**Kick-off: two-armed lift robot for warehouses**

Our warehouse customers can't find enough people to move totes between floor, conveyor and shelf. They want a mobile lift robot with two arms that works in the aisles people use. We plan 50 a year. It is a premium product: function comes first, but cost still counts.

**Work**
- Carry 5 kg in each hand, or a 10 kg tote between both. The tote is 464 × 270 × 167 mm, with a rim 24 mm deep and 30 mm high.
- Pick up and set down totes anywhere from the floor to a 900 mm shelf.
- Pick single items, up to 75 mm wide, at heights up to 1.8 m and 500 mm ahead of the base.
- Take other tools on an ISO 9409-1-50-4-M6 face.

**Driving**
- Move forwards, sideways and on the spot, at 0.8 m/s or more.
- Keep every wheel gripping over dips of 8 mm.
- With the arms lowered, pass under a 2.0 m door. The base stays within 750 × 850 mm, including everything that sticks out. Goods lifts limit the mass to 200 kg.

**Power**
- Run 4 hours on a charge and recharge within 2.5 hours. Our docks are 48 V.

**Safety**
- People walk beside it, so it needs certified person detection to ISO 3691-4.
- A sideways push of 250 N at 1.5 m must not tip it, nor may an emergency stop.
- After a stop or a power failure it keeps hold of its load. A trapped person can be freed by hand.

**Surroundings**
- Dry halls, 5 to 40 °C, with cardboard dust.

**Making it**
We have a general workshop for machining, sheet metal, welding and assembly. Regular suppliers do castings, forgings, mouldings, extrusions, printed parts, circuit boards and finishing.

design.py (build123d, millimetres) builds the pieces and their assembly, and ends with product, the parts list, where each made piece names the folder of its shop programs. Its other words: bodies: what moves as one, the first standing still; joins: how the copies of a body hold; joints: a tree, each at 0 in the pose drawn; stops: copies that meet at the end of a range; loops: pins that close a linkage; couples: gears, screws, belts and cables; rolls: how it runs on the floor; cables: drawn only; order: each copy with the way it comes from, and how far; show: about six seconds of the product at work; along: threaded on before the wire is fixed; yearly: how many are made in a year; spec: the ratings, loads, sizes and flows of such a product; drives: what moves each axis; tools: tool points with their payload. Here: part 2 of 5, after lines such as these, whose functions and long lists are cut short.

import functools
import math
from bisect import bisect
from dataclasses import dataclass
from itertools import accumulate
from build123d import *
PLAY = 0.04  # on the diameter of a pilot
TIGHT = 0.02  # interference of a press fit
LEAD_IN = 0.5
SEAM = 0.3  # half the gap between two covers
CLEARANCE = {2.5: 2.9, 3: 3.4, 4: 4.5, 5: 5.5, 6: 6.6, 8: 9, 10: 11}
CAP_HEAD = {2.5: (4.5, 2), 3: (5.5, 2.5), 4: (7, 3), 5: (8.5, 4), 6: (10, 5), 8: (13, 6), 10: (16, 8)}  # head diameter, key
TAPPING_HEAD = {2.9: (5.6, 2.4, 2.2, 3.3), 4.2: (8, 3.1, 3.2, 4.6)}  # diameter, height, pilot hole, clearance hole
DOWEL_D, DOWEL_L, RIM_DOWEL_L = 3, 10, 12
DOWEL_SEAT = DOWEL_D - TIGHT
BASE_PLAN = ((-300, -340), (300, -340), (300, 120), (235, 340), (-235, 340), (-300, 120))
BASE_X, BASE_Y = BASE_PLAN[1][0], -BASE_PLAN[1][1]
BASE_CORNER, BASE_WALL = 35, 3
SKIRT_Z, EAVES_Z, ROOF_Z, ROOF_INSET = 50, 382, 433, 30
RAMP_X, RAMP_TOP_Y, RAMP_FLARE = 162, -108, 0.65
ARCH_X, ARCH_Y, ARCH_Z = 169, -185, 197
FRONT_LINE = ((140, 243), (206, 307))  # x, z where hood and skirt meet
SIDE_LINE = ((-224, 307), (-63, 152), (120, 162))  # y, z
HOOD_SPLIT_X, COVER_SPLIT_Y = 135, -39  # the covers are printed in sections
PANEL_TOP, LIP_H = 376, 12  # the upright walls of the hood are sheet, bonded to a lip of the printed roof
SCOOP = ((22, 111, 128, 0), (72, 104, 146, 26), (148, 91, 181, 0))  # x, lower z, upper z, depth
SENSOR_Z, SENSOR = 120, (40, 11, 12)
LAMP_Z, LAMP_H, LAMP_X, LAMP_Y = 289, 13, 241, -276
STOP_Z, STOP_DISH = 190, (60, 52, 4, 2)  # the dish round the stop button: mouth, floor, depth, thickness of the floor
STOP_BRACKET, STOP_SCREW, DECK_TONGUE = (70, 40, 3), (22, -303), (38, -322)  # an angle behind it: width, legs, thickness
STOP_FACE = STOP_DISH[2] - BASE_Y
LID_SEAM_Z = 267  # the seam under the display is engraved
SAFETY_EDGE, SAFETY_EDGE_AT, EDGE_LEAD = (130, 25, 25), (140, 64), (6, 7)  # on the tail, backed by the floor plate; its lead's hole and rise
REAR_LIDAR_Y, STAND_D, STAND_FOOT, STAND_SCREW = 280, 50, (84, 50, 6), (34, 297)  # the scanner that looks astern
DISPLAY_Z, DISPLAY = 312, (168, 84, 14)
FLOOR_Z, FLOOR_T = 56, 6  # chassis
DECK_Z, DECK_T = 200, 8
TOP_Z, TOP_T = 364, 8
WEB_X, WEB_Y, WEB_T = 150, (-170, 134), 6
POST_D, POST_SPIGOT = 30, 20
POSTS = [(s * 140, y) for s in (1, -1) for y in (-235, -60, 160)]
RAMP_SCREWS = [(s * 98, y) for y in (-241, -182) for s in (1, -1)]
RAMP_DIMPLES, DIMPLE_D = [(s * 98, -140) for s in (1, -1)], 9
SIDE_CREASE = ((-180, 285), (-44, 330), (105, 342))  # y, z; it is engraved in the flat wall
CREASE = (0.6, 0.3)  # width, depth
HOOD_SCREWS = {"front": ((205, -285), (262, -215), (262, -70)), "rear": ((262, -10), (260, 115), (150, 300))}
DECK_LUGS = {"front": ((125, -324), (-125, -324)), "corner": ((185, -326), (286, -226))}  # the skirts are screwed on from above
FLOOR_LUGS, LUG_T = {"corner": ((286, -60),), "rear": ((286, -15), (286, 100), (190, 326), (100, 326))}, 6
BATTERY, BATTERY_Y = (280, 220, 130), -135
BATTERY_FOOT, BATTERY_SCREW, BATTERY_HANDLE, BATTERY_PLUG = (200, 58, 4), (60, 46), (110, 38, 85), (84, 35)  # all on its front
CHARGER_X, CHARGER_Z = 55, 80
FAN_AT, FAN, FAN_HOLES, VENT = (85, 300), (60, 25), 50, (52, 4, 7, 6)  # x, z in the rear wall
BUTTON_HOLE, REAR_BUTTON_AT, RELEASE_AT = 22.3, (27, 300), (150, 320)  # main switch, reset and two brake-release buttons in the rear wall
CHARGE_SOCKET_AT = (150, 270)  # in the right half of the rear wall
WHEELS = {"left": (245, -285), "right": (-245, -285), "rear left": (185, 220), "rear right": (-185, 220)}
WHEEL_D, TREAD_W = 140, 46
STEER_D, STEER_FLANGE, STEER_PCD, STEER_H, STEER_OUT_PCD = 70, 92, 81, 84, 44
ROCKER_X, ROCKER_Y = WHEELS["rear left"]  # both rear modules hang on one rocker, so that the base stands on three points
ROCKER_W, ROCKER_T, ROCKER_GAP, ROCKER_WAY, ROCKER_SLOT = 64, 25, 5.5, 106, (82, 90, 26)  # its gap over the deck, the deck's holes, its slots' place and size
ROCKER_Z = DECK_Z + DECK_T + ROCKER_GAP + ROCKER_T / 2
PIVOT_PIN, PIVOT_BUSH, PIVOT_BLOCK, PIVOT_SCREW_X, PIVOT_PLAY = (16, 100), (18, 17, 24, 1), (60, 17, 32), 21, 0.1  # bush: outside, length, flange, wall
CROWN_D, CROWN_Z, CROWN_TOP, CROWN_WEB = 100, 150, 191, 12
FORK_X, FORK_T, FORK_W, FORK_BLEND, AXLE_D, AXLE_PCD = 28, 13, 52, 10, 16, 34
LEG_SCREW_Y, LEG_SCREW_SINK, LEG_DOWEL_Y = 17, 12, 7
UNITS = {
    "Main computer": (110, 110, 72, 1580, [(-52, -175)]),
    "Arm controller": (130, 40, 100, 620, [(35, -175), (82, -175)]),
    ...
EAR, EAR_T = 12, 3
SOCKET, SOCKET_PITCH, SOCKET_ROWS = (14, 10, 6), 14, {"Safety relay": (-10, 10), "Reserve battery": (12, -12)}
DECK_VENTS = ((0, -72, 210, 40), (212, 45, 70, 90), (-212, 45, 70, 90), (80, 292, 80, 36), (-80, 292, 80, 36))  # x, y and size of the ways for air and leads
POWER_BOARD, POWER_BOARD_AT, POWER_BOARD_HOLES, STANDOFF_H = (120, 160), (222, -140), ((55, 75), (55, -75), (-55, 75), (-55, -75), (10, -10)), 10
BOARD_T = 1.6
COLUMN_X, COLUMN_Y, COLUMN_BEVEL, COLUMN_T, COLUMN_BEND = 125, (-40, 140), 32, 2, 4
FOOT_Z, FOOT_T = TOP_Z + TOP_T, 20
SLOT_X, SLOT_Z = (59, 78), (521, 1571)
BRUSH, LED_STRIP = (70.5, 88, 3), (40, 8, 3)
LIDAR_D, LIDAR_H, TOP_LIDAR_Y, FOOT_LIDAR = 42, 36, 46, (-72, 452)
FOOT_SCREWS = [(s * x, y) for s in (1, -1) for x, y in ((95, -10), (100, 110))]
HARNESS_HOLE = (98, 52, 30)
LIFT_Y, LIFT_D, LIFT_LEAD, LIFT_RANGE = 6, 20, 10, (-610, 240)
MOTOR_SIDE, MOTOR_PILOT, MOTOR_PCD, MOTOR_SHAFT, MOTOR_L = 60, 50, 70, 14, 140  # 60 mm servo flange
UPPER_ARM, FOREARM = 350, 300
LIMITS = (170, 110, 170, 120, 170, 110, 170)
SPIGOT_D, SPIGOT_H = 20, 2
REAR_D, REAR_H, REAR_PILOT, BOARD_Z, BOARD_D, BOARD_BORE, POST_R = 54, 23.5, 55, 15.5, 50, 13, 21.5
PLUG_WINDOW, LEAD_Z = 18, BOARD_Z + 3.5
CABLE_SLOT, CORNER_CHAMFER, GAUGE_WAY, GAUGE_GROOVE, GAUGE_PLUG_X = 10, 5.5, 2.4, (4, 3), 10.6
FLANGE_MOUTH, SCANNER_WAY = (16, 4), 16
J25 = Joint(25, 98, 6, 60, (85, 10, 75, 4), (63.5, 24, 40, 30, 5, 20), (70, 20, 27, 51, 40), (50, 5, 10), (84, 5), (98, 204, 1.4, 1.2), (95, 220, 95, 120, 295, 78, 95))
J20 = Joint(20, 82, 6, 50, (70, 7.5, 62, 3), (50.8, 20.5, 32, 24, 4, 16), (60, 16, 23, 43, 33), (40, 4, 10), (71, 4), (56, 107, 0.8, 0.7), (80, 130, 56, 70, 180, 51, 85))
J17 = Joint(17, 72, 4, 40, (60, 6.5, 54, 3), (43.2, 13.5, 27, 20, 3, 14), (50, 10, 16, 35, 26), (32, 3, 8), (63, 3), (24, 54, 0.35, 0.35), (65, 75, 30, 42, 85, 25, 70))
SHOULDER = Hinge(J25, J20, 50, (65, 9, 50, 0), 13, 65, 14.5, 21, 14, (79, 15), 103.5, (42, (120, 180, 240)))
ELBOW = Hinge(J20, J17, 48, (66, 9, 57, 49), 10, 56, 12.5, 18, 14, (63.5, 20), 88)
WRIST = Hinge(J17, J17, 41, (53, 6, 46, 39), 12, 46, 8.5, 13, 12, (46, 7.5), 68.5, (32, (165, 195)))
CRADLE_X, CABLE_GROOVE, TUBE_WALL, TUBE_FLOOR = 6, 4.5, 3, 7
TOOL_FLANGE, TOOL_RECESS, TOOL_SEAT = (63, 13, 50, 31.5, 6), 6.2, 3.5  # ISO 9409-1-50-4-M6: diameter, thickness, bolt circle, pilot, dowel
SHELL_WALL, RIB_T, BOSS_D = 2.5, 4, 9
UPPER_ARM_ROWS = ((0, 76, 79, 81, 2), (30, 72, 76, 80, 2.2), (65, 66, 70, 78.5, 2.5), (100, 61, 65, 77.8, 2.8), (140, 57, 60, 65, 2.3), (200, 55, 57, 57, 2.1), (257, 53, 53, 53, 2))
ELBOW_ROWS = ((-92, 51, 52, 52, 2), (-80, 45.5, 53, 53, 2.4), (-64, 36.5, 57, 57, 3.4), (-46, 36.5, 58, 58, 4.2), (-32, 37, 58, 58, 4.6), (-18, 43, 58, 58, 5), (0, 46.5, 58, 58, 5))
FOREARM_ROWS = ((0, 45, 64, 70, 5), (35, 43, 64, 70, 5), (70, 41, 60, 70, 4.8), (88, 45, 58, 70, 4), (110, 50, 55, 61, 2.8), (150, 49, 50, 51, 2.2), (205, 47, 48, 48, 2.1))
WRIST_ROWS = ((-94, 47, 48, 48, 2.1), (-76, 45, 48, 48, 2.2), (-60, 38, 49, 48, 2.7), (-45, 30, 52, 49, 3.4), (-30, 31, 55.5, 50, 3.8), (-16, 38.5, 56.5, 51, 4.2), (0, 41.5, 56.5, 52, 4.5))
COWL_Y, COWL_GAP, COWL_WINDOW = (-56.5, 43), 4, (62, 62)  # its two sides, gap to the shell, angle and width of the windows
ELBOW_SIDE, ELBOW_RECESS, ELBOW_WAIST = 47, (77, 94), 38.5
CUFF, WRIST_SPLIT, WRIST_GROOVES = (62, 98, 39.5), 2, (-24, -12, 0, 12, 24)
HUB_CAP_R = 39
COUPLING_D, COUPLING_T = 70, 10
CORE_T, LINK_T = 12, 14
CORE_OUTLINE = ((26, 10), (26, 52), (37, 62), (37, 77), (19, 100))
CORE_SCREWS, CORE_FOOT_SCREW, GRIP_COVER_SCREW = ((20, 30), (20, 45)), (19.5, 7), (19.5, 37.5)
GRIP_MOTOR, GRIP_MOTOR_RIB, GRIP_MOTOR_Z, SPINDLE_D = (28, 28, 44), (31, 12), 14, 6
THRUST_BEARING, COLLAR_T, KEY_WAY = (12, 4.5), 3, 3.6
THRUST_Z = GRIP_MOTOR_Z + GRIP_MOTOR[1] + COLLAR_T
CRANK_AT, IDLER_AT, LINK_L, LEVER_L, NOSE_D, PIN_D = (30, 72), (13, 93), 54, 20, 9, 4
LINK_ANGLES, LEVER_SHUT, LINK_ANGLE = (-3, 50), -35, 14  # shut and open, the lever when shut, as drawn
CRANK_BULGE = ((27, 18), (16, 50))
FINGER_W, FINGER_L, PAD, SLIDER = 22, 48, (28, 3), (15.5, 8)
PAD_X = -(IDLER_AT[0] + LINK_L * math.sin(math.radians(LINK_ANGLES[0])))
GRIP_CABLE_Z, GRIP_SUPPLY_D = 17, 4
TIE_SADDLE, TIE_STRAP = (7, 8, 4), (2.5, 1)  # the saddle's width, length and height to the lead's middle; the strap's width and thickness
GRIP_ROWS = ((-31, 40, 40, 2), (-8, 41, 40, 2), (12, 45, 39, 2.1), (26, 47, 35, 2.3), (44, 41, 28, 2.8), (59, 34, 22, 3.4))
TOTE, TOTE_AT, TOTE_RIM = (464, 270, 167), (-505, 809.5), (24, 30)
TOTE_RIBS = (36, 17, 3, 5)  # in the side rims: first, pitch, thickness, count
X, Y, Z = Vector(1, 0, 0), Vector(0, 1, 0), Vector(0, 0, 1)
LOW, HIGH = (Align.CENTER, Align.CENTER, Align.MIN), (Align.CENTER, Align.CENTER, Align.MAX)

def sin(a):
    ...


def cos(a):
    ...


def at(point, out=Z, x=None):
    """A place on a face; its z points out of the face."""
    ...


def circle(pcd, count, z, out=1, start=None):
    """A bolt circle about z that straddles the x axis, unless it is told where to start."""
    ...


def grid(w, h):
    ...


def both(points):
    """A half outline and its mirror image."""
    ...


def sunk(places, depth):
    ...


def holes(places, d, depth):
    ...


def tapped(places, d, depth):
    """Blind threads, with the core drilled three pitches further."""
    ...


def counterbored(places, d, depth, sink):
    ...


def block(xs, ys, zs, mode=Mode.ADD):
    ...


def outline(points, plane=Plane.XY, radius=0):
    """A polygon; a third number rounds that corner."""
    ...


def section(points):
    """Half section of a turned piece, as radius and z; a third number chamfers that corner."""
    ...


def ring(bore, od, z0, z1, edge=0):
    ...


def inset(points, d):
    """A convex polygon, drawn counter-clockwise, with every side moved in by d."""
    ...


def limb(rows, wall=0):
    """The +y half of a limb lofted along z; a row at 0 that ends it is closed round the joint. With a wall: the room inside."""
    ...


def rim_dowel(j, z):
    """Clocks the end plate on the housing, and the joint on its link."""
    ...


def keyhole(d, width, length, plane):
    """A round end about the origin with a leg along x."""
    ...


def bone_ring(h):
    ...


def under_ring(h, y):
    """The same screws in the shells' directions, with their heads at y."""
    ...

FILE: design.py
def make_bone(h):
    """As wide as the output flange; the leads lie in a groove on its back and go down a window to the next joint's sockets."""
    j, k, face, half = h.joint, h.after, bone_ring(h), h.joint.flange_d / 2
    window = (h.reach - 31, h.reach - h.collar_t - 0.5)
    with BuildPart() as bone:
        extrude(keyhole(j.flange_d, j.flange_d, h.reach, Plane.XY), h.bone_t)
        extrude(keyhole(k.od, j.flange_d, h.offset + h.bone_t, face), h.collar_t)
        block((h.heel[0], h.reach), (-half, half), (-h.heel[1], 0))
        chamfer(bone.edges().group_by(Axis.Z)[-1], CORNER_CHAMFER)
        with BuildSketch(Plane.XY.offset(h.bone_t)):
            Circle(SPIGOT_D / 2)
            with Locations((sum(window) / 2, 0)):
                RectangleRounded(window[1] - window[0], PLUG_WINDOW, 4.5)
        extrude(amount=-h.bone_t - h.heel[1], mode=Mode.SUBTRACT)
        block((0, sum(window) / 2), (-CABLE_SLOT / 2, CABLE_SLOT / 2), (h.bone_t - CABLE_GROOVE, h.bone_t), Mode.SUBTRACT)
        counterbored(circle(j.hub[0], j.count, h.bone_t), j.hub[1], h.bone_t, CORNER_CHAMFER)
        holes(circle(j.hub[0], 1, h.bone_t), DOWEL_D + PLAY, h.bone_t)
        holes([Location(face) * Pos(0, 0, h.collar_t)], REAR_PILOT, h.collar_t)
        holes([Location(face) * p for p in circle(k.rim[0], k.count, h.collar_t)], CLEARANCE[k.rim[1]], h.collar_t)
        holes([Location(face) * p for p in rim_dowel(k, h.collar_t)], DOWEL_D + PLAY, h.collar_t)
    return bone.part


def tube_length(h):
    return UPPER_ARM - SHOULDER.output - h.neck if h is ELBOW else FOREARM - ELBOW.output - h.neck


def make_arm_tube(h):
    j, (d, _, pcd, bore), length = h.joint, h.foot, tube_length(h)
    waist = bore / 2 + TUBE_WALL
    with BuildPart() as tube:
        revolve(section([(SPIGOT_D / 2, 0, LEAD_IN), (waist, 0, LEAD_IN), (waist, length - 19), (d / 2, length - 14), (d / 2, length, LEAD_IN), (bore / 2, length, LEAD_IN), (bore / 2, TUBE_FLOOR), (SPIGOT_D / 2, TUBE_FLOOR)]), Axis.Z)
        holes(circle(j.hub[0], j.count, TUBE_FLOOR), CLEARANCE[j.hub[1]], TUBE_FLOOR)
        holes(circle(j.hub[0], 1, TUBE_FLOOR), DOWEL_D + PLAY, TUBE_FLOOR)
        tapped(circle(pcd, j.count, length), j.hub[1], j.hub[2])
        holes(circle(pcd, 1, length), DOWEL_SEAT, DOWEL_L / 2 + 1.5)
    return tube.part


def make_tool_flange():
    d, t, pcd, pilot, dowel = TOOL_FLANGE
    with BuildPart() as flange:
        revolve(section([(SPIGOT_D / 2, 0, 0.3), (d / 2, 0, LEAD_IN), (d / 2, t, LEAD_IN), (pilot / 2, t, 0.3), (pilot / 2, t - TOOL_RECESS), (SPIGOT_D / 2, t - TOOL_RECESS)]), Axis.Z)
        counterbored(circle(J17.hub[0], J17.count, t), 3, t, t - TOOL_SEAT)
        holes(circle(J17.hub[0], 1, t), DOWEL_D + PLAY, t)
        holes(circle(pcd, 4, t), 6, t)
        holes(circle(pcd, 1, t, 1, 0), dowel + 0.01, t)  # H7
    return flange.part


# ======== Arm shells: z along the arm, y along the bending axis; the outer half covers the joint's output
SHELL_GRIPS = {  # the diameter that the ribs close on, where they stand, how far out their screws are
    "Upper arm": (J20.od, (114, 164), 47), "Elbow": (ELBOW.foot[3] + 2 * TUBE_WALL, (-86, -76), 33),
    "Forearm": (J17.od, (104, 134), 41.5), "Wrist": (WRIST.foot[3] + 2 * TUBE_WALL, (-88, -70), 30)}
SHELL_SEAT = 4


def shell_screws(name, y, out):
    return [at((s * SHELL_GRIPS[name][2], y, z), out) for z in SHELL_GRIPS[name][1] for s in (1, -1)]


def half_shell(name, rows, outer, solid=(), cut=()):
    """The limb less its room, with two ribs and four screw bosses left standing; solid: what else stays out of the room."""
    (core, ribs, _), rows = SHELL_GRIPS[name], tuple((s, a, widths[outer], n) for s, a, *widths, n in rows)
    with BuildPart() as room:
        add(limb(rows, SHELL_WALL))
        for z in ribs:
            revolve(ring(core, 170, z - RIB_T / 2, z + RIB_T / 2), Axis.Z, mode=Mode.SUBTRACT)
        holes(shell_screws(name, -2, -Y), BOSS_D, 90)
        for shape in solid:
            add(shape, mode=Mode.SUBTRACT)
    with BuildPart() as shell:
        add(limb(rows))
        add(room.part, mode=Mode.SUBTRACT)
        for shape in cut:
            add(shape, mode=Mode.SUBTRACT)
        block((-90, 90), (-1, SEAM), (-300, 300), Mode.SUBTRACT)  # the screws draw the halves onto the core
        if outer:
            holes(shell_screws(name, 0, -Y), TAPPING_HEAD[2.9][3], SHELL_SEAT)
            holes(shell_screws(name, SHELL_SEAT, -Y), 6.2, 80)
        else:
            holes(shell_screws(name, 0, -Y), TAPPING_HEAD[2.9][2], 11)
    return shell.part


def about_y(points):
    """A solid of revolution about the bending axis, from radius and y."""
    with BuildPart() as solid:
        revolve(outline(points), Axis.Y)
    return solid.part


def upper_arm_shell(outer):
    with BuildPart() as slot:
        Sphere(UPPER_ARM_ROWS[0][1] + COWL_GAP, rotation=(90, 0, 0))
        block((-90, 90), (-5, abs(COWL_Y[outer]) + 1.5), (-90, 90), Mode.INTERSECT)
        for s in (1, -1):  # throats for the output and the housing of J1 at both ends of the range; the outer one is left uncovered
            with Locations(Rot(0, s * (180 - LIMITS[1]), 0)):
                Cylinder(J25.bearing / 2 + 6, 115, align=LOW)
                with Locations((0, 0, SHOULDER.neck)):
                    Cylinder(J25.od / 2 + 1, 50, align=LOW)
    r, back = math.hypot(SHOULDER.neck, SHOULDER.width / 2) + 1, SHOULDER.mount + SHOULDER.ring_t + 1
    heel = about_y([(0, 0), (r, 0), (r, back - CORNER_CHAMFER), (r - CORNER_CHAMFER + 1, back), (0, back)])  # room for the neck
    return half_shell("Upper arm", UPPER_ARM_ROWS, outer, cut=[slot.part, heel][:2 - outer])


def make_upper_arm_outer_shell():
    return upper_arm_shell(True)


def make_upper_arm_inner_shell():
    return upper_arm_shell(False)


def make_shoulder_cowl():
    """Fills the fork of the upper arm; the joint shows through its two windows."""
    r, web = UPPER_ARM_ROWS[0][1], -SHOULDER.mount - SHOULDER.ring_t
    angle, width = COWL_WINDOW
    with BuildPart() as cowl:
        Sphere(r, rotation=(90, 90, 0))
        block((-r, r), COWL_Y, (-r, r), Mode.INTERSECT)
        with BuildPart(mode=Mode.SUBTRACT):
            Sphere(r - SHELL_WALL, rotation=(90, 90, 0))
            block((-r, r), (web, r), (-r, r), Mode.INTERSECT)
        holes([at((0, -r, 0), -Y)], REAR_D + 16, r)
        for s in (1, -1):
            with BuildSketch(Plane(origin=(0, 0, 0), x_dir=(s * cos(angle + 28), 0, -sin(angle + 28)), z_dir=(s * sin(angle + 28), 0, cos(angle + 28)))):
                with Locations((r / 2, 0)):
                    SlotCenterToCenter(r, width)
            extrude(amount=r, mode=Mode.SUBTRACT)
        extrude(outline([(0, 0), (-90, -90), (90, -90)], Plane.XZ), r, both=True, mode=Mode.SUBTRACT)
        holes(under_ring(SHOULDER, COWL_Y[0]), CLEARANCE[3], 3)
    return cowl.part


def elbow_shell(outer):
    near, far = ELBOW_RECESS
    recess = [about_y([(0, ELBOW_SIDE - w), (near, ELBOW_SIDE - w), (far, 59 - w), (far, 70), (0, 70)]) for w in (SHELL_WALL, 0)]
    opening = J20.od / 2 + 1
    return half_shell("Elbow", ELBOW_ROWS, outer, solid=recess[:1], cut=[recess[1], about_y([(0, 38), (opening, 38), (opening, 60), (0, 60)])])


def make_elbow_outer_shell():
    return elbow_shell(True)


def make_elbow_inner_shell():
    return elbow_shell(False)


def forearm_shell(outer):
    def fork(wall, side):
        """The room that the upper arm needs at both ends of the elbow's range."""
        fold, waist = 180 - LIMITS[3], ELBOW_WAIST + wall
        with BuildPart() as room:
            extrude(outline(both([(0, waist / sin(fold)), (90, (waist + 90 * cos(fold)) / sin(fold)), (90, -70)]), Plane.XZ.offset(2)), -side - 2)
            with Locations(at((0, side, 0), Y)):
                Cylinder(ELBOW_ROWS[-1][1] + 1.5 + wall, side + 2, align=HIGH)
        return room.part
    with BuildPart() as notch:  # lets the outer half go on over the bone
        block((-J20.flange_d / 2 - 0.5, J20.flange_d / 2 + 0.5), (-3, ELBOW.offset), (30, ELBOW.reach - ELBOW.collar_t))
    return half_shell("Forearm", FOREARM_ROWS, outer, solid=[fork(SHELL_WALL, ELBOW_SIDE + 0.7)], cut=[fork(0, ELBOW_SIDE + 1), notch.part][:1 + outer])


def make_forearm_outer_shell():
    return forearm_shell(True)


def make_forearm_inner_shell():
    return forearm_shell(False)


def wrist_shell(outer):
    with BuildPart() as nose:
        block((-60, 60), (-5, 60), (WRIST_SPLIT - SEAM, 60))
    hub = about_y([(0, WRIST.offset - 5), (44, WRIST.offset - 5), (52, WRIST.offset - 1), (52, 60), (0, 60)])
    return half_shell("Wrist", WRIST_ROWS, outer, cut=[nose.part, hub][:1 + outer])


def make_wrist_outer_shell():
    return wrist_shell(True)


def make_wrist_inner_shell():
    return wrist_shell(False)


def make_wrist_cap():
    """The ribbed nose of the wrist; it sits on the back of the neck's ring."""
    r, bore, seat, top, floor = CUFF[2], J17.od / 2 + 0.5, -WRIST.mount - WRIST.ring_t, WRIST.offset - 5, WRIST.offset - J17.length - 1
    with BuildPart() as cap:
        revolve(outline([(0, floor - 2.5), (r - 5, floor - 2.5, 5), (r, floor + 14, 10), (r, top), (bore, top), (bore, seat), (REAR_D / 2 + 0.6, seat), (REAR_D / 2 + 0.6, floor), (0, floor)]), Axis.Y)
        for y in WRIST_GROOVES:
            revolve(outline([(r + 1, y - 4), (r + 1, y + 4), (r - 1.3, y + 2), (r - 1.3, y - 2)]), Axis.Y, mode=Mode.SUBTRACT)
        block((-60, 60), (-60, 60), (-60, WRIST_SPLIT), Mode.SUBTRACT)
        counterbored(under_ring(WRIST, seat - 24), 3, 24, 20)
    return cap.part


def make_wrist_hub_cap():
    """Covers the round end of the wrist's bone, on whose face it sits."""
    half, top = J17.flange_d / 2 + 0.3, WRIST.bone_t
    with BuildPart() as cap:
        revolve(outline([(HUB_CAP_R - 2.5, -4.5), (HUB_CAP_R, -4.5), (HUB_CAP_R, top + 2, 16), (0, top + 2), (0, top), (HUB_CAP_R - 2.5, top, 14)], Plane.XZ), Axis.Z)
        block((0, HUB_CAP_R), (-half, half), (-5, top), Mode.SUBTRACT)
        block((half + 3, HUB_CAP_R), (-half, half), (top, top + 2), Mode.SUBTRACT)
    return cap.part


def make_wrist_cuff():
    z0, z1, r = CUFF
    with BuildPart() as cuff:
        revolve(section([(J17.od / 2 + 0.15, z0), (r, z0, 1), (r - 1.3, z1, 0.5), (J17.od / 2 + 0.15, z1)]), Axis.Z)
        block((-J17.flange_d / 2 - 4, J17.flange_d / 2 + 4), (0, r), (z0, WRIST.reach + 0.3), Mode.SUBTRACT)
        for a in (0, 35, 145, 180, 215, 250, 290, 325):  # flutes
            with BuildSketch(Plane(origin=(0, 0, z0), x_dir=Z, z_dir=(cos(a), sin(a), 0)).offset(r - 2)):
                SlotOverall(34, 9)
            extrude(amount=3, mode=Mode.SUBTRACT)
    return cuff.part


# ======== Gripper; links and fingers lie in x and z and turn about y
def flat(y):
    """A sketch plane with x and z as its axes; a negative extrusion goes toward +y."""
    return Plane.XZ.offset(-y)


def pivots(y, points):
    return [at((x, y, z), Y) for x, z in points]


def slider_z(angle):
    return CRANK_AT[1] + LEVER_L * sin(LEVER_SHUT + angle - LINK_ANGLES[0])


def coupling_screws(z):
    x, y = CORE_FOOT_SCREW
    return [at((a, b, z), -Z) for a, b in grid(2 * x, 2 * y)]


def make_gripper_coupling():
    pcd, pilot = TOOL_FLANGE[2:4]
    with BuildPart() as coupling:
        revolve(section([(7, 0.7 - TOOL_RECESS), ((pilot - PLAY) / 2, 0.7 - TOOL_RECESS, LEAD_IN), ((pilot - PLAY) / 2, 0), (COUPLING_D / 2, 0, LEAD_IN), (COUPLING_D / 2, COUPLING_T, LEAD_IN), (7, COUPLING_T)]), Axis.Z)
        counterbored(circle(pcd, 4, COUPLING_T), 6, COUPLING_T, 6.5)
        counterbored(coupling_screws(0), 3, COUPLING_T, 3.5)
        holes([at((-pcd / 2, 0, 0), -Z)], TOOL_FLANGE[4] - TIGHT, 6)
    return coupling.part


def make_gripper_frame():
    """One of two like halves."""
    (side, length, _), (race_d, race_t) = GRIP_MOTOR, THRUST_BEARING
    low, high = slider_z(LINK_ANGLES[0]) - SLIDER[1], slider_z(LINK_ANGLES[1]) + SLIDER[1]
    with BuildPart() as frame:
        extrude(outline(both(CORE_OUTLINE), flat(0), 3), -CORE_T)
        with BuildSketch(flat(0)):  # room for the links, with the slider's upper stop left standing
            with Locations((0, low)):
                Rectangle(100, 60, align=(Align.CENTER, Align.MIN))
            with Locations((0, high + 5)):
                RectangleRounded(7, 10, 0.5, mode=Mode.SUBTRACT)
        extrude(amount=-LINK_T / 2 - 0.1, mode=Mode.SUBTRACT)
        for width, deep in ((side, CORE_T), (GRIP_MOTOR_RIB[0], GRIP_MOTOR_RIB[1] / 2)):  # window for the motor, and the pocket that holds its ribs
            with BuildSketch(flat(0)):
                with Locations((0, GRIP_MOTOR_Z + length / 2)):
                    Rectangle(width + 0.1, length + 0.1)
                    with Locations(*grid(width - 3.2, length - 3.2)):
                        Circle(2.6)
            extrude(amount=-deep, mode=Mode.SUBTRACT)
        with BuildSketch(flat(0)):  # the thrust bearing leads the gripping force into the frame
            with Locations((0, THRUST_Z + race_t)):
                Rectangle(race_d + 0.1, race_t + COLLAR_T + 1, align=(Align.CENTER, Align.MAX))
                with Locations(*pairs([(race_d / 2, -2.2)])):
                    Circle(2.2)
        extrude(amount=-race_d / 2, mode=Mode.SUBTRACT)
        for width, zs in ((SPINDLE_D + 0.6, (THRUST_Z, low)), (KEY_WAY, (high, high + 10))):  # ways for the spindle and for its key
            block((-width / 2, width / 2), (0, width / 2), zs, Mode.SUBTRACT)
        block((-40, 40), (0, 3), (GRIP_CABLE_Z - 3, GRIP_CABLE_Z + 3), Mode.SUBTRACT)  # cable way
        holes(pivots(CORE_T, both([CRANK_AT, IDLER_AT])), PIN_D - TIGHT, CORE_T)
        counterbored(pivots(CORE_T, CORE_SCREWS), 3, CORE_T, 6)
        holes(pivots(CORE_T, [(-x, z) for x, z in CORE_SCREWS]), 3, CORE_T)
        tapped(pivots(CORE_T, both([GRIP_COVER_SCREW])), 3, 8)
        tapped([p for p in coupling_screws(COUPLING_T) if p.position.Y > 0], 3, 8)
    return frame.part


def make_gripper_cover():
    screws = both([GRIP_COVER_SCREW])
    with BuildPart() as room:
        add(limb(GRIP_ROWS, 2.2))
        holes(pivots(60, screws), BOSS_D, 60 - CORE_T)
        with BuildPart(mode=Mode.SUBTRACT):  # end wall
            block((-60, 60), (CORE_T + 0.3, 60), (GRIP_ROWS[-1][0] - 2, 70))
    with BuildPart() as cover:
        add(limb(GRIP_ROWS))
        add(room.part, mode=Mode.SUBTRACT)
        block((-60, 60), (-1, SEAM), (-60, 70), Mode.SUBTRACT)
        block((-CORE_OUTLINE[2][0] - 1, CORE_OUTLINE[2][0] + 1), (0, CORE_T), (CORE_OUTLINE[1][1], 70), Mode.SUBTRACT)
        counterbored(pivots(60, screws), 3, 60, 60 - CORE_T - 4)
        holes(pivots(60, [(0, -14)]), 5.2, 30)  # status lamp
        holes([at((-60, 0, GRIP_CABLE_Z), -X)], 6, 120)  # cables
    return cover.part


def make_status_lamp():
    with BuildPart() as lamp:
        revolve(section([(0, 0), (2.5, 0), (2.5, 3, 1), (0, 3)]), Axis.Z)
    return lamp.part


def make_lead_tie(d):
    """A cable tie on its saddle, drawn shut on a lead along y."""
    (width, t), high = TIE_STRAP, TIE_SADDLE[2]
    with BuildPart() as tie:
        Box(*TIE_SADDLE, align=LOW)
        with Locations(at((0, 0, high), Y)):
            Cylinder(d / 2 + t, width)
            Cylinder(d / 2, TIE_SADDLE[1], mode=Mode.SUBTRACT)
    return tie.part


def make_gripper_motor():
    side, length, deep = GRIP_MOTOR
    with BuildPart() as motor:
        with BuildSketch():
            SlotOverall(deep, side, rotation=90)
            Rectangle(*GRIP_MOTOR_RIB)
        extrude(amount=length)
        holes([at((0, 0, length))], SPINDLE_D + PLAY, 12)
    return motor.part


def make_gripper_spindle():
    """With a collar for the thrust bearing; a key in its tip opens the fingers without power."""
    r, face, tip = SPINDLE_D / 2, GRIP_MOTOR[1], slider_z(LINK_ANGLES[1]) + SLIDER[1] - 1 - GRIP_MOTOR_Z
    with BuildPart() as spindle:
        revolve(section([(0, face - 12), (r, face - 12, LEAD_IN), (r, face + 0.3), (r + 2.5, face + 0.3), (r + 2.5, face + COLLAR_T), (r, face + COLLAR_T), (r, tip, LEAD_IN), (0, tip)]), Axis.Z)
        with BuildSketch(Plane.XY.offset(tip)):
            RegularPolygon(1.25, 6, major_radius=False)
        extrude(amount=-3, mode=Mode.SUBTRACT)
    return spindle.part


def make_thrust_washer(turning):
    (od, high), bore = THRUST_BEARING, SPINDLE_D / 2 + (0.02 if turning else 0.1)
    r = od / 2 - (0.1 if turning else 0)
    with BuildPart() as washer:
        revolve(section([(bore, 0), (r, 0), (r, 1.3), (5.3, 1.3), (4.8, high / 2), (4.2, high / 2), (3.7, 1.3), (bore, 1.3)]), Axis.Z)
    return washer.part


def make_gripper_slider():
    half, high = SLIDER
    with BuildPart() as slider:
        with BuildSketch(flat(-LINK_T / 2)):
            RectangleRounded(2 * half, 2 * high, 1)
            with Locations(*[(s * (CRANK_AT[0] - LEVER_L + 9.7), 0) for s in (1, -1)]):
                SlotCenterToCenter(20, NOSE_D + 0.08, mode=Mode.SUBTRACT)
        extrude(amount=-LINK_T)
        holes([at((0, 0, high))], SPINDLE_D, 2 * high)
    return slider.part


def make_gripper_crank():
    """The outer link, from its pivot along z, bowed outward, with the lever that the slider pushes."""
    lever = LEVER_SHUT - LINK_ANGLES[0]
    nose, knee, wrist = (-LEVER_L * cos(lever), LEVER_L * sin(lever)), *CRANK_BULGE
    with BuildPart() as crank:
        with BuildSketch(flat(-LINK_T / 2)) as sketch:
            for a, b, width in (((0, 0), knee, 12), (knee, wrist, 12), (wrist, (0, LINK_L), 10), ((0, 0), nose, 4.4)):
                SlotArc(Edge.make_line(a, b), width)
            with Locations(nose):
                Circle(NOSE_D / 2)
            offset(amount=2.1)
            offset(amount=-2.1)
        extrude(amount=-LINK_T)
        holes(pivots(LINK_T / 2, [(0, 0), (0, LINK_L)]), PIN_D + 2 * PLAY, LINK_T)
    return crank.part


def make_gripper_idler():
    with BuildPart() as idler:
        with BuildSketch(flat(-LINK_T / 2)):
            with Locations((0, LINK_L / 2)):
                SlotCenterToCenter(LINK_L, 10, rotation=90)
        extrude(amount=-LINK_T)
        holes(pivots(LINK_T / 2, [(0, 0), (0, LINK_L)]), PIN_D + 2 * PLAY, LINK_T)
    return idler.part


FINGER_PINS = ((0, 0), (CRANK_AT[0] - IDLER_AT[0], CRANK_AT[1] - IDLER_AT[1]))


def make_gripper_finger():
    face, (x, z) = PAD_X + PAD[1], FINGER_PINS[1]
    with BuildPart() as finger:
        extrude(outline([(face, FINGER_L, 1), (face, -2, 4), (x, z - 9, 5), (x + 8, z, 5), (7, 12, 6), (face + 7, 22, 6), (face + 5, FINGER_L, 2)], flat(-FINGER_W / 2)), -FINGER_W)
        block((-20, 40), (-LINK_T / 2 - 0.1, LINK_T / 2 + 0.1), (-40, 7), Mode.SUBTRACT)
        holes(pivots(FINGER_W / 2, FINGER_PINS), PIN_D - TIGHT, FINGER_W)
    return finger.part


def make_finger_pad():
    with BuildPart() as pad:
        with BuildSketch():
            RectangleRounded(PAD[0], FINGER_W, 2)
        extrude(amount=PAD[1])
    return pad.part


def make_tote():
    (w, d, h), (rim, high) = TOTE, TOTE_RIM
    with BuildPart() as tote:
        extrude(outline(grid(w, d)[:2] + grid(w, d)[:1:-1], radius=14), h)
        with Locations((0, 0, 4)):
            Box(w - 2 * rim - 6, d - 2 * rim - 6, h, align=LOW, mode=Mode.SUBTRACT)
        for s in (1, -1):  # sunk panels between the corner posts
            block((-w / 2 + 62, w / 2 - 62), (s * d / 2, s * (d / 2 - rim)), (22, h - high), Mode.SUBTRACT)
            block((s * w / 2, s * (w / 2 - rim)), (-d / 2 + 40, d / 2), (16, h - high), Mode.SUBTRACT)
            block((s * w / 2, s * (w / 2 - rim)), (-50, 50), (30, 34))
            first, pitch, rib, count = TOTE_RIBS
            with Locations(*((s * w / 2, side * (first + pitch * (k + 0.5)), h - high / 2) for side in (1, -1) for k in range(count))):
                Box(rim, pitch - rib, high - 2 * rib, mode=Mode.SUBTRACT)
    return tote.part


# ======== Base covers, drawn in the robot's own frame
def plan(d, z):
    return outline(inset(BASE_PLAN, d), Plane.XY.offset(z), max(BASE_CORNER - d, 12.5))

def ramp_z(y):
    return EAVES_Z + (y + BASE_Y) * (ROOF_Z - EAVES_Z) / (RAMP_TOP_Y + BASE_Y)


@functools.cache
def base_body(wall):
    """The outside of the base; with a wall, the room inside."""
    with BuildPart() as body:
        extrude(plan(wall, SKIRT_Z - wall), EAVES_Z - wall / 4 - SKIRT_Z + wall)
        loft([plan(wall, EAVES_Z - wall / 4), plan(ROOF_INSET + 0.6 * wall, ROOF_Z - wall)], ruled=True)
        y0, y1, half = -BASE_Y - 10, RAMP_TOP_Y + 30, RAMP_X + 0.6 * wall
        trough = outline(both([(half, ramp_z(y0) - wall), (half + 80 * RAMP_FLARE, ramp_z(y0) - wall + 80)]), flat(y0))
        way = Vector(0, y1 - y0, ramp_z(y1) - ramp_z(y0))
        extrude(trough, way.length, dir=way.normalized(), mode=Mode.SUBTRACT)
        for s in (1, -1):
            block((s * (ARCH_X - wall), s * 320), (-360, ARCH_Y + wall), (0, ARCH_Z - 0.01 * wall), Mode.SUBTRACT)
            scoop = [outline([(-BASE_Y - 1, z0 - wall), (-BASE_Y + deep + wall, min(z0 + deep, SENSOR_Z - 8) - wall if deep else z0 - wall), (-BASE_Y + deep + wall, SENSOR_Z + 8 + wall if deep else z1 + wall), (-BASE_Y - 1, z1 + wall)],
                             Plane.YZ.offset(s * (x + wall * (k - 1)))) for k, (x, z0, z1, deep) in enumerate(SCOOP)]
            loft(scoop, ruled=True, mode=Mode.SUBTRACT)
    return body.part


def skirt_zone(grow):
    """All that lies below the line between skirt and hood."""
    (x0, z0), (x1, z1) = FRONT_LINE
    with BuildPart() as zone:
        extrude(outline([(-360, 0), (360, 0), (360, SIDE_LINE[-1][1] + grow), *((y, z + grow) for y, z in SIDE_LINE[::-1]), (-360, z1 + grow)], Plane.YZ), 320, both=True)
        extrude(outline(both([(x0, z0 + grow), (x1, z1 + grow), (x1, 320)]), flat(-360)), -80, mode=Mode.SUBTRACT)
    return zone.part


def band(d0, d1, z0, z1):
    """An upright wall all round, between two insets."""
    with BuildPart() as wall:
        extrude(plan(d0, z0), z1 - z0)
        extrude(plan(d1, z0), z1 - z0, mode=Mode.SUBTRACT)
    return wall.part


def panel_zone():
    """Where the hood's wall is sheet."""
    with BuildPart() as zone:
        add(band(-1, BASE_WALL, SKIRT_Z, PANEL_TOP))
        for s in (1, -1):
            block((s * HOOD_SPLIT_X, s * 320), (-360, SIDE_LINE[0][0]), (0, 500), Mode.SUBTRACT)
    return zone.part


def skirt_lugs(which, s=1):
    """The tops of a skirt's lugs; x points to the nearest wall."""
    return [at((s * x, y, z + LUG_T), Z, X * s if BASE_X - abs(x) < BASE_Y - abs(y) else Y * y)
            for lugs, z in ((DECK_LUGS, DECK_Z + DECK_T), (FLOOR_LUGS, FLOOR_Z + FLOOR_T)) for x, y in lugs.get(which, ())]


def base_cover(xs, ys, skirt, lugs=(), posts=()):
    """One section of the skirt or the hood, with lugs that sit on the floor plate or the middle deck, or posts that stand on the top deck."""
    with BuildPart() as room:
        add(base_body(BASE_WALL))
        for lug in lugs:
            with Locations(lug * Pos(-7, 0, 0)):
                Box(32, 16, LUG_T, align=(Align.MIN, Align.CENTER, Align.MAX), mode=Mode.SUBTRACT)
        if posts:
            holes([at((x, y, ROOF_Z)) for x, y in posts], 14, ROOF_Z - FOOT_Z)
            add(band(1, 2 * BASE_WALL, PANEL_TOP - LIP_H, PANEL_TOP + 5), mode=Mode.SUBTRACT)
    with BuildPart() as cover:
        add(base_body(0))
        block((xs[0] + SEAM, xs[1] - SEAM), (ys[0] + SEAM, ys[1] - SEAM), (0, 500), Mode.INTERSECT)
        add(room.part, mode=Mode.SUBTRACT)
        add(skirt_zone(-SEAM if skirt else SEAM), mode=Mode.INTERSECT if skirt else Mode.SUBTRACT)
        if lugs:
            holes(lugs, CLEARANCE[4], LUG_T)
        else:
            add(panel_zone(), mode=Mode.SUBTRACT)
    return cover.part


def sensor_place(s):
    (x0, *_), (x1, _, _, deep) = SCOOP[:2]
    along = Vector(s * (x1 - x0), deep, 0).normalized()
    return at((s * (x0 + x1) / 2, -BASE_Y + deep / 2, SENSOR_Z), along.cross(Z) * s, along)


def make_front_skirt():
    with BuildPart() as skirt:
        add(base_cover((-ARCH_X - 2 * SEAM, ARCH_X + 2 * SEAM), (-360, ARCH_Y), True, skirt_lugs("front")))
        (mouth, floor, deep, t), face = STOP_DISH, at((0, -BASE_Y, STOP_Z), -Y)
        with Locations(face):
            Cone(floor / 2 + t, mouth / 2 + 2 * t, deep + t, align=HIGH)
            Cone(floor / 2, mouth / 2, deep, align=HIGH, mode=Mode.SUBTRACT)
        holes([face], BUTTON_HOLE, deep + t)  # 22 mm push-button hole
        for s in (1, -1):
            with BuildSketch(Plane(sensor_place(s))):
                SlotOverall(SENSOR[0] + 0.3, SENSOR[1] + 0.3)
            extrude(amount=6, both=True, mode=Mode.SUBTRACT)
    return skirt.part


def make_stop_bracket():
    """The button's nut clamps it with the skirt, and it leads a slap or kick into the middle deck: 0.1 mm at 100 N, 95 MPa at 500 N."""
    (width, _, t), y = STOP_BRACKET, STOP_FACE + STOP_DISH[3]
    with BuildPart() as bracket:
        extrude(outline(stop_angle(), Plane.YZ), width / 2, both=True)
        holes([at((0, y, STOP_Z), -Y)], BUTTON_HOLE, t)
        holes(stop_screws(), CLEARANCE[5], t)
    return bracket.part


def stop_angle():
    (_, leg, t), y, z = STOP_BRACKET, STOP_FACE + STOP_DISH[3], DECK_Z + DECK_T
    return [(y, z + t), (y, z + t - leg), (y + t, z + t - leg), (y + t, z), (y + leg, z), (y + leg, z + t)]


def stop_screws():
    return on(pairs([STOP_SCREW]), DECK_Z + DECK_T + STOP_BRACKET[2])


def lamp_window(grow):
    with BuildPart() as window:
        with BuildSketch(flat(-360)):
            with Locations((LAMP_X + 50, LAMP_Z)):
                SlotOverall(100 + 2 * grow, LAMP_H + 2 * grow)
        extrude(amount=-100)
        with BuildSketch(Plane.YZ):
            with Locations((LAMP_Y - 50, LAMP_Z)):
                SlotOverall(100 + 2 * grow, LAMP_H + 2 * grow + 0.02)
        extrude(amount=360, mode=Mode.INTERSECT)
    return window.part


@functools.cache
def make_corner_skirt_left():
    with BuildPart() as skirt:
        add(base_cover((ARCH_X, 320), (-360, COVER_SPLIT_Y), True, skirt_lugs("corner")))
        add(lamp_window(0.1), mode=Mode.SUBTRACT)
    return skirt.part


@functools.cache
def make_corner_lamp_left():
    with BuildPart() as lens:
        extrude(plan(0.5, LAMP_Z), LAMP_H, both=True)
        extrude(plan(BASE_WALL + 0.5, LAMP_Z), LAMP_H, both=True, mode=Mode.SUBTRACT)
        add(lamp_window(0), mode=Mode.INTERSECT)
    return lens.part


@functools.cache
def make_rear_skirt_left():
    with BuildPart() as skirt:
        add(base_cover((0, 320), (COVER_SPLIT_Y, 360), True, skirt_lugs("rear")))
        block((CHARGER_X - 16, CHARGER_X + 16), (BASE_Y - 5, BASE_Y), (CHARGER_Z - 14, CHARGER_Z + 14), Mode.SUBTRACT)
        holes([at((SAFETY_EDGE_AT[0], BASE_Y, SAFETY_EDGE_AT[1] + EDGE_LEAD[1]), Y)], EDGE_LEAD[0], BASE_WALL)
    return skirt.part


def ramp_screws():
    return [at((x, y, round(ramp_z(y)) - 3)) for x, y in RAMP_SCREWS]


def make_front_hood():
    with BuildPart() as hood:
        add(base_cover((-HOOD_SPLIT_X, HOOD_SPLIT_X), (-360, COVER_SPLIT_Y), False, posts=RAMP_SCREWS))
        extrude(column_plan(-1, ROOF_Z - 20), 30, mode=Mode.SUBTRACT)
        block((-SLOT_X[0] - 1, SLOT_X[0] + 1), (COLUMN_Y[0] - 2, 0), (ROOF_Z - 20, ROOF_Z), Mode.SUBTRACT)
        holes(ramp_screws(), CLEARANCE[4], 60)
        holes(sunk(ramp_screws(), -10), 9, 10)
        holes([at((x, y, ramp_z(y) + 1), (0, ramp_z(0) - ramp_z(1), 1)) for x, y in RAMP_DIMPLES], DIMPLE_D, 2.2)
    return hood.part


def make_front_panel():
    with BuildPart() as sheet:
        block((SEAM - HOOD_SPLIT_X, HOOD_SPLIT_X - SEAM), (-BASE_Y, BASE_WALL - BASE_Y), (FRONT_LINE[0][1] + SEAM, PANEL_TOP - SEAM))
        with BuildSketch(flat(-BASE_Y)):
            with Locations((0, DISPLAY_Z)):
                RectangleRounded(DISPLAY[0] + 0.4, DISPLAY[1] + 0.4, 3)
        extrude(amount=-BASE_WALL, mode=Mode.SUBTRACT)
        with BuildSketch(flat(-BASE_Y)):
            with Locations((0, LID_SEAM_Z)):
                SlotCenterToCenter(2 * HOOD_SPLIT_X - 4, CREASE[0])
        extrude(amount=-CREASE[1], mode=Mode.SUBTRACT)
    return sheet.part


def hood_screws(which, s=1):
    return [at((s * x, y, FOOT_Z + 6)) for x, y in HOOD_SCREWS[which]]


def side_hood(xs, ys, which):
    with BuildPart() as hood:
        add(base_cover(xs, ys, False, posts=HOOD_SCREWS[which]))
        holes(hood_screws(which), CLEARANCE[4], 6)
        holes(sunk(hood_screws(which), -60), 8.5, 60)
    return hood.part


@functools.cache
def make_corner_hood_left():
    return side_hood((HOOD_SPLIT_X, 320), (-360, COVER_SPLIT_Y), "front")


def rear_button(s, place=REAR_BUTTON_AT):
    return at((s * place[0], BASE_Y, place[1]), Y)


def fan_screws(s, y):
    return [at((s * FAN_AT[0] + x, y, FAN_AT[1] + z), Y) for x, z in grid(FAN_HOLES, FAN_HOLES)]


@functools.cache
def make_rear_hood_left():
    with BuildPart() as hood:
        add(side_hood((0, 320), (COVER_SPLIT_Y, 360), "rear"))
        extrude(column_plan(-1, ROOF_Z - 20), 30, mode=Mode.SUBTRACT)
        holes([at((0, REAR_LIDAR_Y, ROOF_Z))], STAND_D + 2, BASE_WALL)
    return hood.part


@functools.cache
def make_side_wall_left():
    with BuildPart() as wall:
        add(band(0, BASE_WALL, SKIRT_Z, PANEL_TOP - SEAM))
        block((SEAM, 320), (SIDE_LINE[0][0] + SEAM, 360), (0, 500), Mode.INTERSECT)
        add(skirt_zone(SEAM), mode=Mode.SUBTRACT)
        with BuildSketch(flat(BASE_Y)):  # vent
            with Locations(FAN_AT):
                with GridLocations(0, VENT[2], 1, VENT[3]):
                    SlotOverall(*VENT[:2])
        extrude(amount=BASE_WALL, mode=Mode.SUBTRACT)
        holes(fan_screws(1, BASE_Y), TAPPING_HEAD[4.2][3], BASE_WALL)
        holes([rear_button(1), rear_button(1, RELEASE_AT)], BUTTON_HOLE, BASE_WALL)
        with BuildSketch(Plane.YZ.offset(BASE_X)):
            SlotArc(Edge.make_three_point_arc(*SIDE_CREASE), CREASE[0])
        extrude(amount=-CREASE[1], mode=Mode.SUBTRACT)
    return wall.part


def mirrored(shape):
    with BuildPart() as part:
        add(shape)
        mirror(about=Plane.YZ, mode=Mode.REPLACE)
    return part.part


def make_corner_skirt_right():
    return mirrored(make_corner_skirt_left())


def make_corner_lamp_right():
    return mirrored(make_corner_lamp_left())


def make_rear_skirt_right():
    return mirrored(make_rear_skirt_left())


def make_corner_hood_right():
    return mirrored(make_corner_hood_left())


def make_side_wall_right():
    with BuildPart() as wall:
        add(mirrored(make_side_wall_left()))
        holes([rear_button(-1, CHARGE_SOCKET_AT)], BUTTON_HOLE, BASE_WALL)
    return wall.part


def make_scanner_stand():
    """Stands on the top deck and reaches through the roof, so that the hoods come off without moving the scanner."""
    top, (w, d, t) = FOOT_LIDAR[1], STAND_FOOT
    with BuildPart() as stand:
        with BuildSketch(Plane.XY.offset(FOOT_Z)):
            with Locations((0, REAR_LIDAR_Y + 6)):
                RectangleRounded(w, d, 8)
        extrude(amount=t)
        with Locations((0, REAR_LIDAR_Y, FOOT_Z)):
            Cylinder(STAND_D / 2, top - FOOT_Z, align=LOW)
            Cylinder(STAND_D / 2 - BASE_WALL, top - FOOT_Z - 4, align=LOW, mode=Mode.SUBTRACT)
        holes([at((0, REAR_LIDAR_Y, top))], SCANNER_WAY, 4)
        holes(lidar_screws(REAR_LIDAR_Y, top - 4), CLEARANCE[3], 4)
        holes(on(pairs([STAND_SCREW]), FOOT_Z + t), CLEARANCE[4], t)
    return stand.part


def make_rear_hood_right():
    return mirrored(make_rear_hood_left())


# ======== Chassis: laser-cut plates and turned posts, MIG welded; the top deck is bolted on
def on(points, z, out=Z):
    return [at((x, y, z), out) for x, y in points]


def pairs(points):
    return [(s * x, y) for x, y in points for s in (1, -1)]


def battery_screws(y=BATTERY_Y):
    return pairs([(BATTERY_SCREW[0], y - BATTERY[1] / 2 - BATTERY_SCREW[1])])


def charger_screws(s):
    return [(s * CHARGER_X + x, BASE_Y - 22) for x in (8, -8)]


def unit_screws(name, place):
    return [(place[0], place[1] + s * (UNITS[name][0] + EAR) / 2) for s in (1, -1)]


def power_board_posts():
    return [(POWER_BOARD_AT[0] + x, POWER_BOARD_AT[1] + y) for x, y in POWER_BOARD_HOLES]


def make_floor_plate():
    with BuildPart() as plate:
        with BuildSketch():
            add(plan(BASE_WALL + 2, 0))
            with Locations(*pairs([(ARCH_X - 5 + 100, ARCH_Y + 5 - 100)])):
                RectangleRounded(200, 200, 6, mode=Mode.SUBTRACT)
            with Locations(*pairs([(WHEELS["rear left"][0] + 60, WHEELS["rear left"][1])])):
                SlotCenterToCenter(120, WHEEL_D + 20, mode=Mode.SUBTRACT)
            with Locations((0, 70), (0, 220), *pairs([(222, -10)])):  # air outlets
                with GridLocations(22, 0, 3, 1):
                    SlotOverall(110, 10, rotation=90, mode=Mode.SUBTRACT)
        extrude(amount=FLOOR_T)
        holes(on(pairs(FLOOR_LUGS["corner"] + FLOOR_LUGS["rear"]), FLOOR_T), 4, FLOOR_T)
        holes(on(battery_screws(), FLOOR_T), 6, FLOOR_T)
        holes(on(charger_screws(1) + charger_screws(-1), FLOOR_T), CLEARANCE[4], FLOOR_T)
    return plate.part


def make_web_plate():
    length, high = WEB_Y[1] - WEB_Y[0], DECK_Z - FLOOR_Z - FLOOR_T
    with BuildPart() as plate:
        with BuildSketch():
            Rectangle(length, high)
            with GridLocations(96, 0, 3, 1):
                Circle(32, mode=Mode.SUBTRACT)
        extrude(amount=WEB_T)
    return plate.part


def make_middle_deck():
    with BuildPart() as plate:
        with BuildSketch():
            add(plan(BASE_WALL + 1.5, 0))
            with Locations(*pairs([(50 + DECK_TONGUE[0] / 2, -BASE_Y)])):  # the tongue between these notches carries the stop button
                RectangleRounded(100 - DECK_TONGUE[0], 130, 10, mode=Mode.SUBTRACT)
            with Locations((0, -BASE_Y)):
                Rectangle(100, 2 * (BASE_Y + DECK_TONGUE[1]), mode=Mode.SUBTRACT)
            with Locations((0, LIFT_Y + 15)):
                RectangleRounded(110, 100, 15, mode=Mode.SUBTRACT)
            with Locations(*pairs([WHEELS["left"]])):
                Circle(STEER_D / 2 + 0.2, mode=Mode.SUBTRACT)
            with Locations(*pairs([(ROCKER_X, ROCKER_Y)])):
                Circle(ROCKER_WAY / 2, mode=Mode.SUBTRACT)
            with Locations(*POSTS):
                Circle(POST_SPIGOT / 2, mode=Mode.SUBTRACT)
            for x, y, w, h in DECK_VENTS:
                with Locations((x, y)):
                    RectangleRounded(w, h, 15, mode=Mode.SUBTRACT)
            for lug in (p for which in FLOOR_LUGS for s in (1, -1) for p in skirt_lugs(which, s) if p.position.Z < DECK_Z):  # ways for the driver
                with Locations(Pos(0, 0, -lug.position.Z) * lug * Pos(8, 0, 0)):
                    SlotCenterToCenter(16, 14, mode=Mode.SUBTRACT)
        extrude(amount=DECK_T)
        holes([Pos(*w) * p for w in pairs([WHEELS["left"]]) for p in circle(STEER_PCD, 4, DECK_T)], CLEARANCE[5], DECK_T)
        holes(pivot_screws(DECK_T), 8, DECK_T)
        holes(on(pairs([STOP_SCREW]), DECK_T), 5, DECK_T)
        holes(on([p for name, unit in UNITS.items() for place in unit[4] for p in unit_screws(name, place)], DECK_T), 4, DECK_T)
        holes(on(power_board_posts(), DECK_T), 3, DECK_T)
        holes(on([*DECK_LUGS["front"], *pairs(DECK_LUGS["corner"])], DECK_T), 4, DECK_T)
    return plate.part


def make_frame_post():
    length, spigot = TOP_Z - DECK_Z - DECK_T, POST_SPIGOT / 2 - 0.2
    with BuildPart() as post:
        revolve(section([(0, -6), (spigot, -6, LEAD_IN), (spigot, 0), (POST_D / 2, 0), (POST_D / 2, length, 1), (0, length)]), Axis.Z)
        tapped([at((0, 0, length))], 10, 20)
    return post.part


def make_top_deck():
    with BuildPart() as plate:
        with BuildSketch():
            add(plan(24, 0))
            with Locations((0, -BASE_Y)):
                RectangleRounded(330, 120, 15, mode=Mode.SUBTRACT)
            with Locations((0, -165)):
                RectangleRounded(176, 176, 10, mode=Mode.SUBTRACT)
            with Locations(*pairs([(206, -165), (206, 45)])):
                RectangleRounded(84, 190, 10, mode=Mode.SUBTRACT)
            with Locations((0, 236)):
                RectangleRounded(400, 98, 15, mode=Mode.SUBTRACT)
            with Locations((0, LIFT_Y)):
                RectangleRounded(MOTOR_SIDE + 10, MOTOR_SIDE + 10, 6, mode=Mode.SUBTRACT)
            with Locations(*pairs([HARNESS_HOLE[:2]])):
                Circle(HARNESS_HOLE[2] / 2, mode=Mode.SUBTRACT)
        extrude(amount=TOP_T)
        holes(on(POSTS, TOP_T), CLEARANCE[10], TOP_T)
        holes(on(FOOT_SCREWS, TOP_T), 8, TOP_T)
        holes(on(RAMP_SCREWS + pairs([*HOOD_SCREWS["front"], *HOOD_SCREWS["rear"], STAND_SCREW]), TOP_T), 4, TOP_T)
    return plate.part


PIVOT_BLOCK_Y = [ROCKER_Y + s * ((ROCKER_W + PIVOT_BLOCK[1]) / 2 + PIVOT_BUSH[3] + PIVOT_PLAY) for s in (-1, 1)]


def pivot_screws(z):
    return on(pairs([(PIVOT_SCREW_X, y) for y in PIVOT_BLOCK_Y]), z)


def make_rocker():
    """About its pivot, which lies along y."""
    ends = pairs([(ROCKER_X, 0)])
    with BuildPart() as rocker:
        with BuildSketch() as sketch:
            Rectangle(2 * ROCKER_X, ROCKER_W)
            with Locations(*ends):
                Circle(STEER_FLANGE / 2)
            fillet([v for v in sketch.vertices() if abs(v.X) < ROCKER_X], 10)
            with Locations(*ends):
                Circle(STEER_D / 2 + 0.2, mode=Mode.SUBTRACT)
            with Locations(*pairs([(ROCKER_SLOT[0], 0)])):
                SlotOverall(*ROCKER_SLOT[1:], mode=Mode.SUBTRACT)
        extrude(amount=ROCKER_T / 2, both=True)
        holes([Pos(*end) * p for end in ends for p in circle(STEER_PCD, 4, ROCKER_T / 2)], CLEARANCE[5], ROCKER_T)
        holes([at((0, ROCKER_W / 2, 0), Y)], PIVOT_BUSH[0], ROCKER_W)  # H7 for two wrapped bushes, ISO 3547
    return rocker.part


def make_rocker_spacer():
    """Reaches through the deck, from the steering actuator's flange up to the rocker."""
    high = DECK_T + ROCKER_GAP
    with BuildPart() as spacer:
        revolve(ring(STEER_D + 0.4, STEER_FLANGE, 0, high, LEAD_IN), Axis.Z)
        holes(circle(STEER_PCD, 4, high), CLEARANCE[5], high)
    return spacer.part


def make_pivot_block():
    """About the pin, which lies along y."""
    (w, t, high), foot = PIVOT_BLOCK, DECK_Z + DECK_T - ROCKER_Z
    with BuildPart() as part:
        block((-w / 2, w / 2), (-t / 2, t / 2), (foot, foot + high))
        holes([at((0, t / 2, 0), Y)], PIVOT_PIN[0] - TIGHT, t)
        holes(on(pairs([(PIVOT_SCREW_X, 0)]), foot + high), CLEARANCE[8], high)
    return part.part


def make_pivot_bush():
    bore, (od, length, flange, wall) = (PIVOT_PIN[0] + PLAY) / 2, PIVOT_BUSH
    with BuildPart() as bush:
        revolve(section([(bore, wall - length), (od / 2, wall - length, 0.3), (od / 2, 0), (flange / 2, 0), (flange / 2, wall), (bore, wall, LEAD_IN)]), Axis.Z)
    return bush.part


def leg_fixings(ys, z, out):
    return on([(-FORK_X - FORK_T / 2, s * ys) for s in (1, -1)], z, out)


def make_wheel_crown():
    """About its steering axis, with the floor at z = 0 and the leg on the -x side."""
    well, web = FORK_X - 0.5, CROWN_TOP - CROWN_WEB
    with BuildPart() as crown:
        revolve(section([(well, CROWN_Z, LEAD_IN), (CROWN_D / 2, CROWN_Z, 1), (CROWN_D / 2, CROWN_TOP, 1), (SPIGOT_D / 2, CROWN_TOP, LEAD_IN), (SPIGOT_D / 2, web), (well, web)]), Axis.Z)
        holes(circle(STEER_OUT_PCD, 6, CROWN_TOP), CLEARANCE[5], CROWN_WEB)
        counterbored(leg_fixings(LEG_SCREW_Y, CROWN_TOP, Z), 8, CROWN_TOP - CROWN_Z, LEG_SCREW_SINK)
        holes(leg_fixings(LEG_DOWEL_Y, CROWN_Z, -Z), DOWEL_D + PLAY, DOWEL_L / 2 + 1.5)
        holes([at((-CROWN_D / 2, 0, CROWN_Z + 14), -X)], 10, CROWN_D / 2)  # motor cable
    return crown.part


def make_wheel_leg():
    with BuildPart() as leg:
        with BuildSketch(Plane.YZ.offset(-FORK_X)):
            with Locations((0, WHEEL_D / 2)):
                Circle(FORK_W / 2)
                Rectangle(FORK_W, CROWN_Z - WHEEL_D / 2, align=(Align.CENTER, Align.MIN))
        extrude(amount=-FORK_T)
        with BuildSketch(flat(0)):  # blends into the crown
            with Locations((-FORK_X, CROWN_Z)):
                Rectangle(0.45 * FORK_BLEND, FORK_BLEND + 1, align=(Align.MIN, Align.MAX))
            with Locations((FORK_BLEND - FORK_X, CROWN_Z - FORK_BLEND - 1)):
                Circle(FORK_BLEND, mode=Mode.SUBTRACT)
        extrude(amount=FORK_W / 2, both=True)
        holes([axle_face()], AXLE_D, FORK_T)
        holes([axle_face() * p for p in circle(AXLE_PCD, 4, 0)], CLEARANCE[5], FORK_T)
        tapped(leg_fixings(LEG_SCREW_Y, CROWN_Z, Z), 8, 20)
        holes(leg_fixings(LEG_DOWEL_Y, CROWN_Z, Z), DOWEL_SEAT, DOWEL_L / 2 + 1.5)
    return leg.part


def axle_face():
    return at((-FORK_X - FORK_T, 0, WHEEL_D / 2), -X, Y)


def make_steering_actuator():
    """Its flange bears on the underside of the deck at z = 0."""
    with BuildPart() as case:
        revolve(section([(28.05, -8), (STEER_FLANGE / 2, -8), (STEER_FLANGE / 2, 0), (STEER_D / 2, 0), (STEER_D / 2, STEER_H, 3), (7, STEER_H), (7, 12), (28.05, 12)]), Axis.Z)
        holes(circle(STEER_PCD, 4, 0), 5, 8)
    return case.part


def make_steering_output():
    face = CROWN_TOP - DECK_Z
    with BuildPart() as output:
        revolve(section([(7, face - 3), ((SPIGOT_D - PLAY) / 2, face - 3, LEAD_IN), ((SPIGOT_D - PLAY) / 2, face), (28, face), (28, 11.95), (7, 11.95)]), Axis.Z)
        holes(circle(STEER_OUT_PCD, 6, face, -1), 5, 12)
    return output.part


def make_hub_motor_stator():
    """Along z from the middle of the tread; its flange bolts to the fork."""
    with BuildPart() as stator:
        revolve(section([(4, FORK_X + 6), ((AXLE_D - PLAY) / 2, FORK_X + 6, LEAD_IN), ((AXLE_D - PLAY) / 2, FORK_X), (23, FORK_X), (23, 15), (48, 15), (48, -17), (0, -17), (0, 10), (4, 10)]), Axis.Z)
        holes(circle(AXLE_PCD, 4, FORK_X), 5, 11)
    return stator.part


def make_hub_motor_rotor():
    with BuildPart() as rotor:
        revolve(section([(23.05, 23), (58, 23, 1), (58, -23), (50, -25), (45, -40, 3), (20, -44), (20, -42), (0, -42), (0, -17.05), (48.5, -17.05), (48.5, 15.05), (23.05, 15.05)]), Axis.Z)
    return rotor.part


def make_tyre():
    with BuildPart() as tyre:
        revolve(outline([(58, -TREAD_W / 2), (WHEEL_D / 2, -TREAD_W / 2, 6), (WHEEL_D / 2, TREAD_W / 2, 6), (58, TREAD_W / 2)], Plane.XZ), Axis.Z)
    return tyre.part


# ======== Bought units of the base
def make_battery():
    """Foot, handle and plug are on the front, where the skirt comes off."""
    front, (width, length, t), (span, out, z) = -BATTERY[1] / 2, BATTERY_FOOT, BATTERY_HANDLE
    with BuildPart() as battery:
        Box(*BATTERY, align=LOW)
        fillet(battery.edges().filter_by(Axis.Z), 8)
        block((-width / 2, width / 2), (front - length, front), (0, t))
        holes(on(battery_screws(0), t), CLEARANCE[6], t)
        with BuildSketch(Plane.XY.offset(z)):
            with Locations((0, front)):
                RectangleRounded(span, 2 * out, 14)
                RectangleRounded(span - 12, 2 * out - 12, 8, mode=Mode.SUBTRACT)
        extrude(amount=16)
        with Locations((BATTERY_PLUG[0], front, BATTERY_PLUG[1])):  # keyed power plug
            Box(36, 28, 25)
    return battery.part


def sockets(name):
    length, _, high = UNITS[name][:3]
    return [(x, y, high) for y in range(11 - length // 2, length // 2 - 8, SOCKET_PITCH) for x in SOCKET_ROWS.get(name, (0,))]


def make_unit(name):
    """A cased unit with two mounting ears, cooling ribs and keyed sockets."""
    length, width, high = UNITS[name][:3]
    with BuildPart() as unit:
        Box(width, length, high, align=LOW)
        Box(min(width, 24), length + 2 * EAR, EAR_T, align=LOW)
        holes(on(unit_screws(name, (0, 0)), EAR_T), CLEARANCE[4], EAR_T)
        with Locations((0, 0, high / 2)):
            with GridLocations(width, 12, 2, length // 12 - 1):
                Box(4, 6, high - 10, mode=Mode.SUBTRACT)
        with BuildSketch(Plane.XY.offset(high)):
            with Locations(*(p[:2] for p in sockets(name))):
                Trapezoid(*SOCKET[:2], 80)
        extrude(amount=-SOCKET[2], mode=Mode.SUBTRACT)
    return unit.part


def make_led_strip():
    with BuildPart() as strip:
        Box(*LED_STRIP, align=LOW)
    return strip.part


def make_brush_strip():
    with BuildPart() as brush:
        Box(BRUSH[1] - BRUSH[0], BRUSH[2], SLOT_Z[1] - SLOT_Z[0], align=LOW)
    return brush.part


def make_power_board():
    with BuildPart() as board:
        Box(*POWER_BOARD, BOARD_T, align=LOW)
        holes(on(POWER_BOARD_HOLES, BOARD_T), 3.2, BOARD_T)
    return board.part


def make_standoff(d, high, stud):
    with BuildPart() as standoff:
        with BuildSketch():
            RegularPolygon(CAP_HEAD[d][0] / 2, 6, major_radius=False)
        extrude(amount=high)
        Cylinder(d / 2, stud, align=HIGH)
        holes([at((0, 0, high))], d, 7)
    return standoff.part


def make_charging_contact():
    with BuildPart() as contact:
        block((-15, 15), (-30, -4), (0, 32))
        block((-13, 13), (-4, 2), (CHARGER_Z - FLOOR_Z - FLOOR_T - 12, CHARGER_Z - FLOOR_Z - FLOOR_T + 12))
        holes(on([(x - CHARGER_X, y - BASE_Y) for x, y in charger_screws(1)], 0, -Z), 4, 10)
    return contact.part
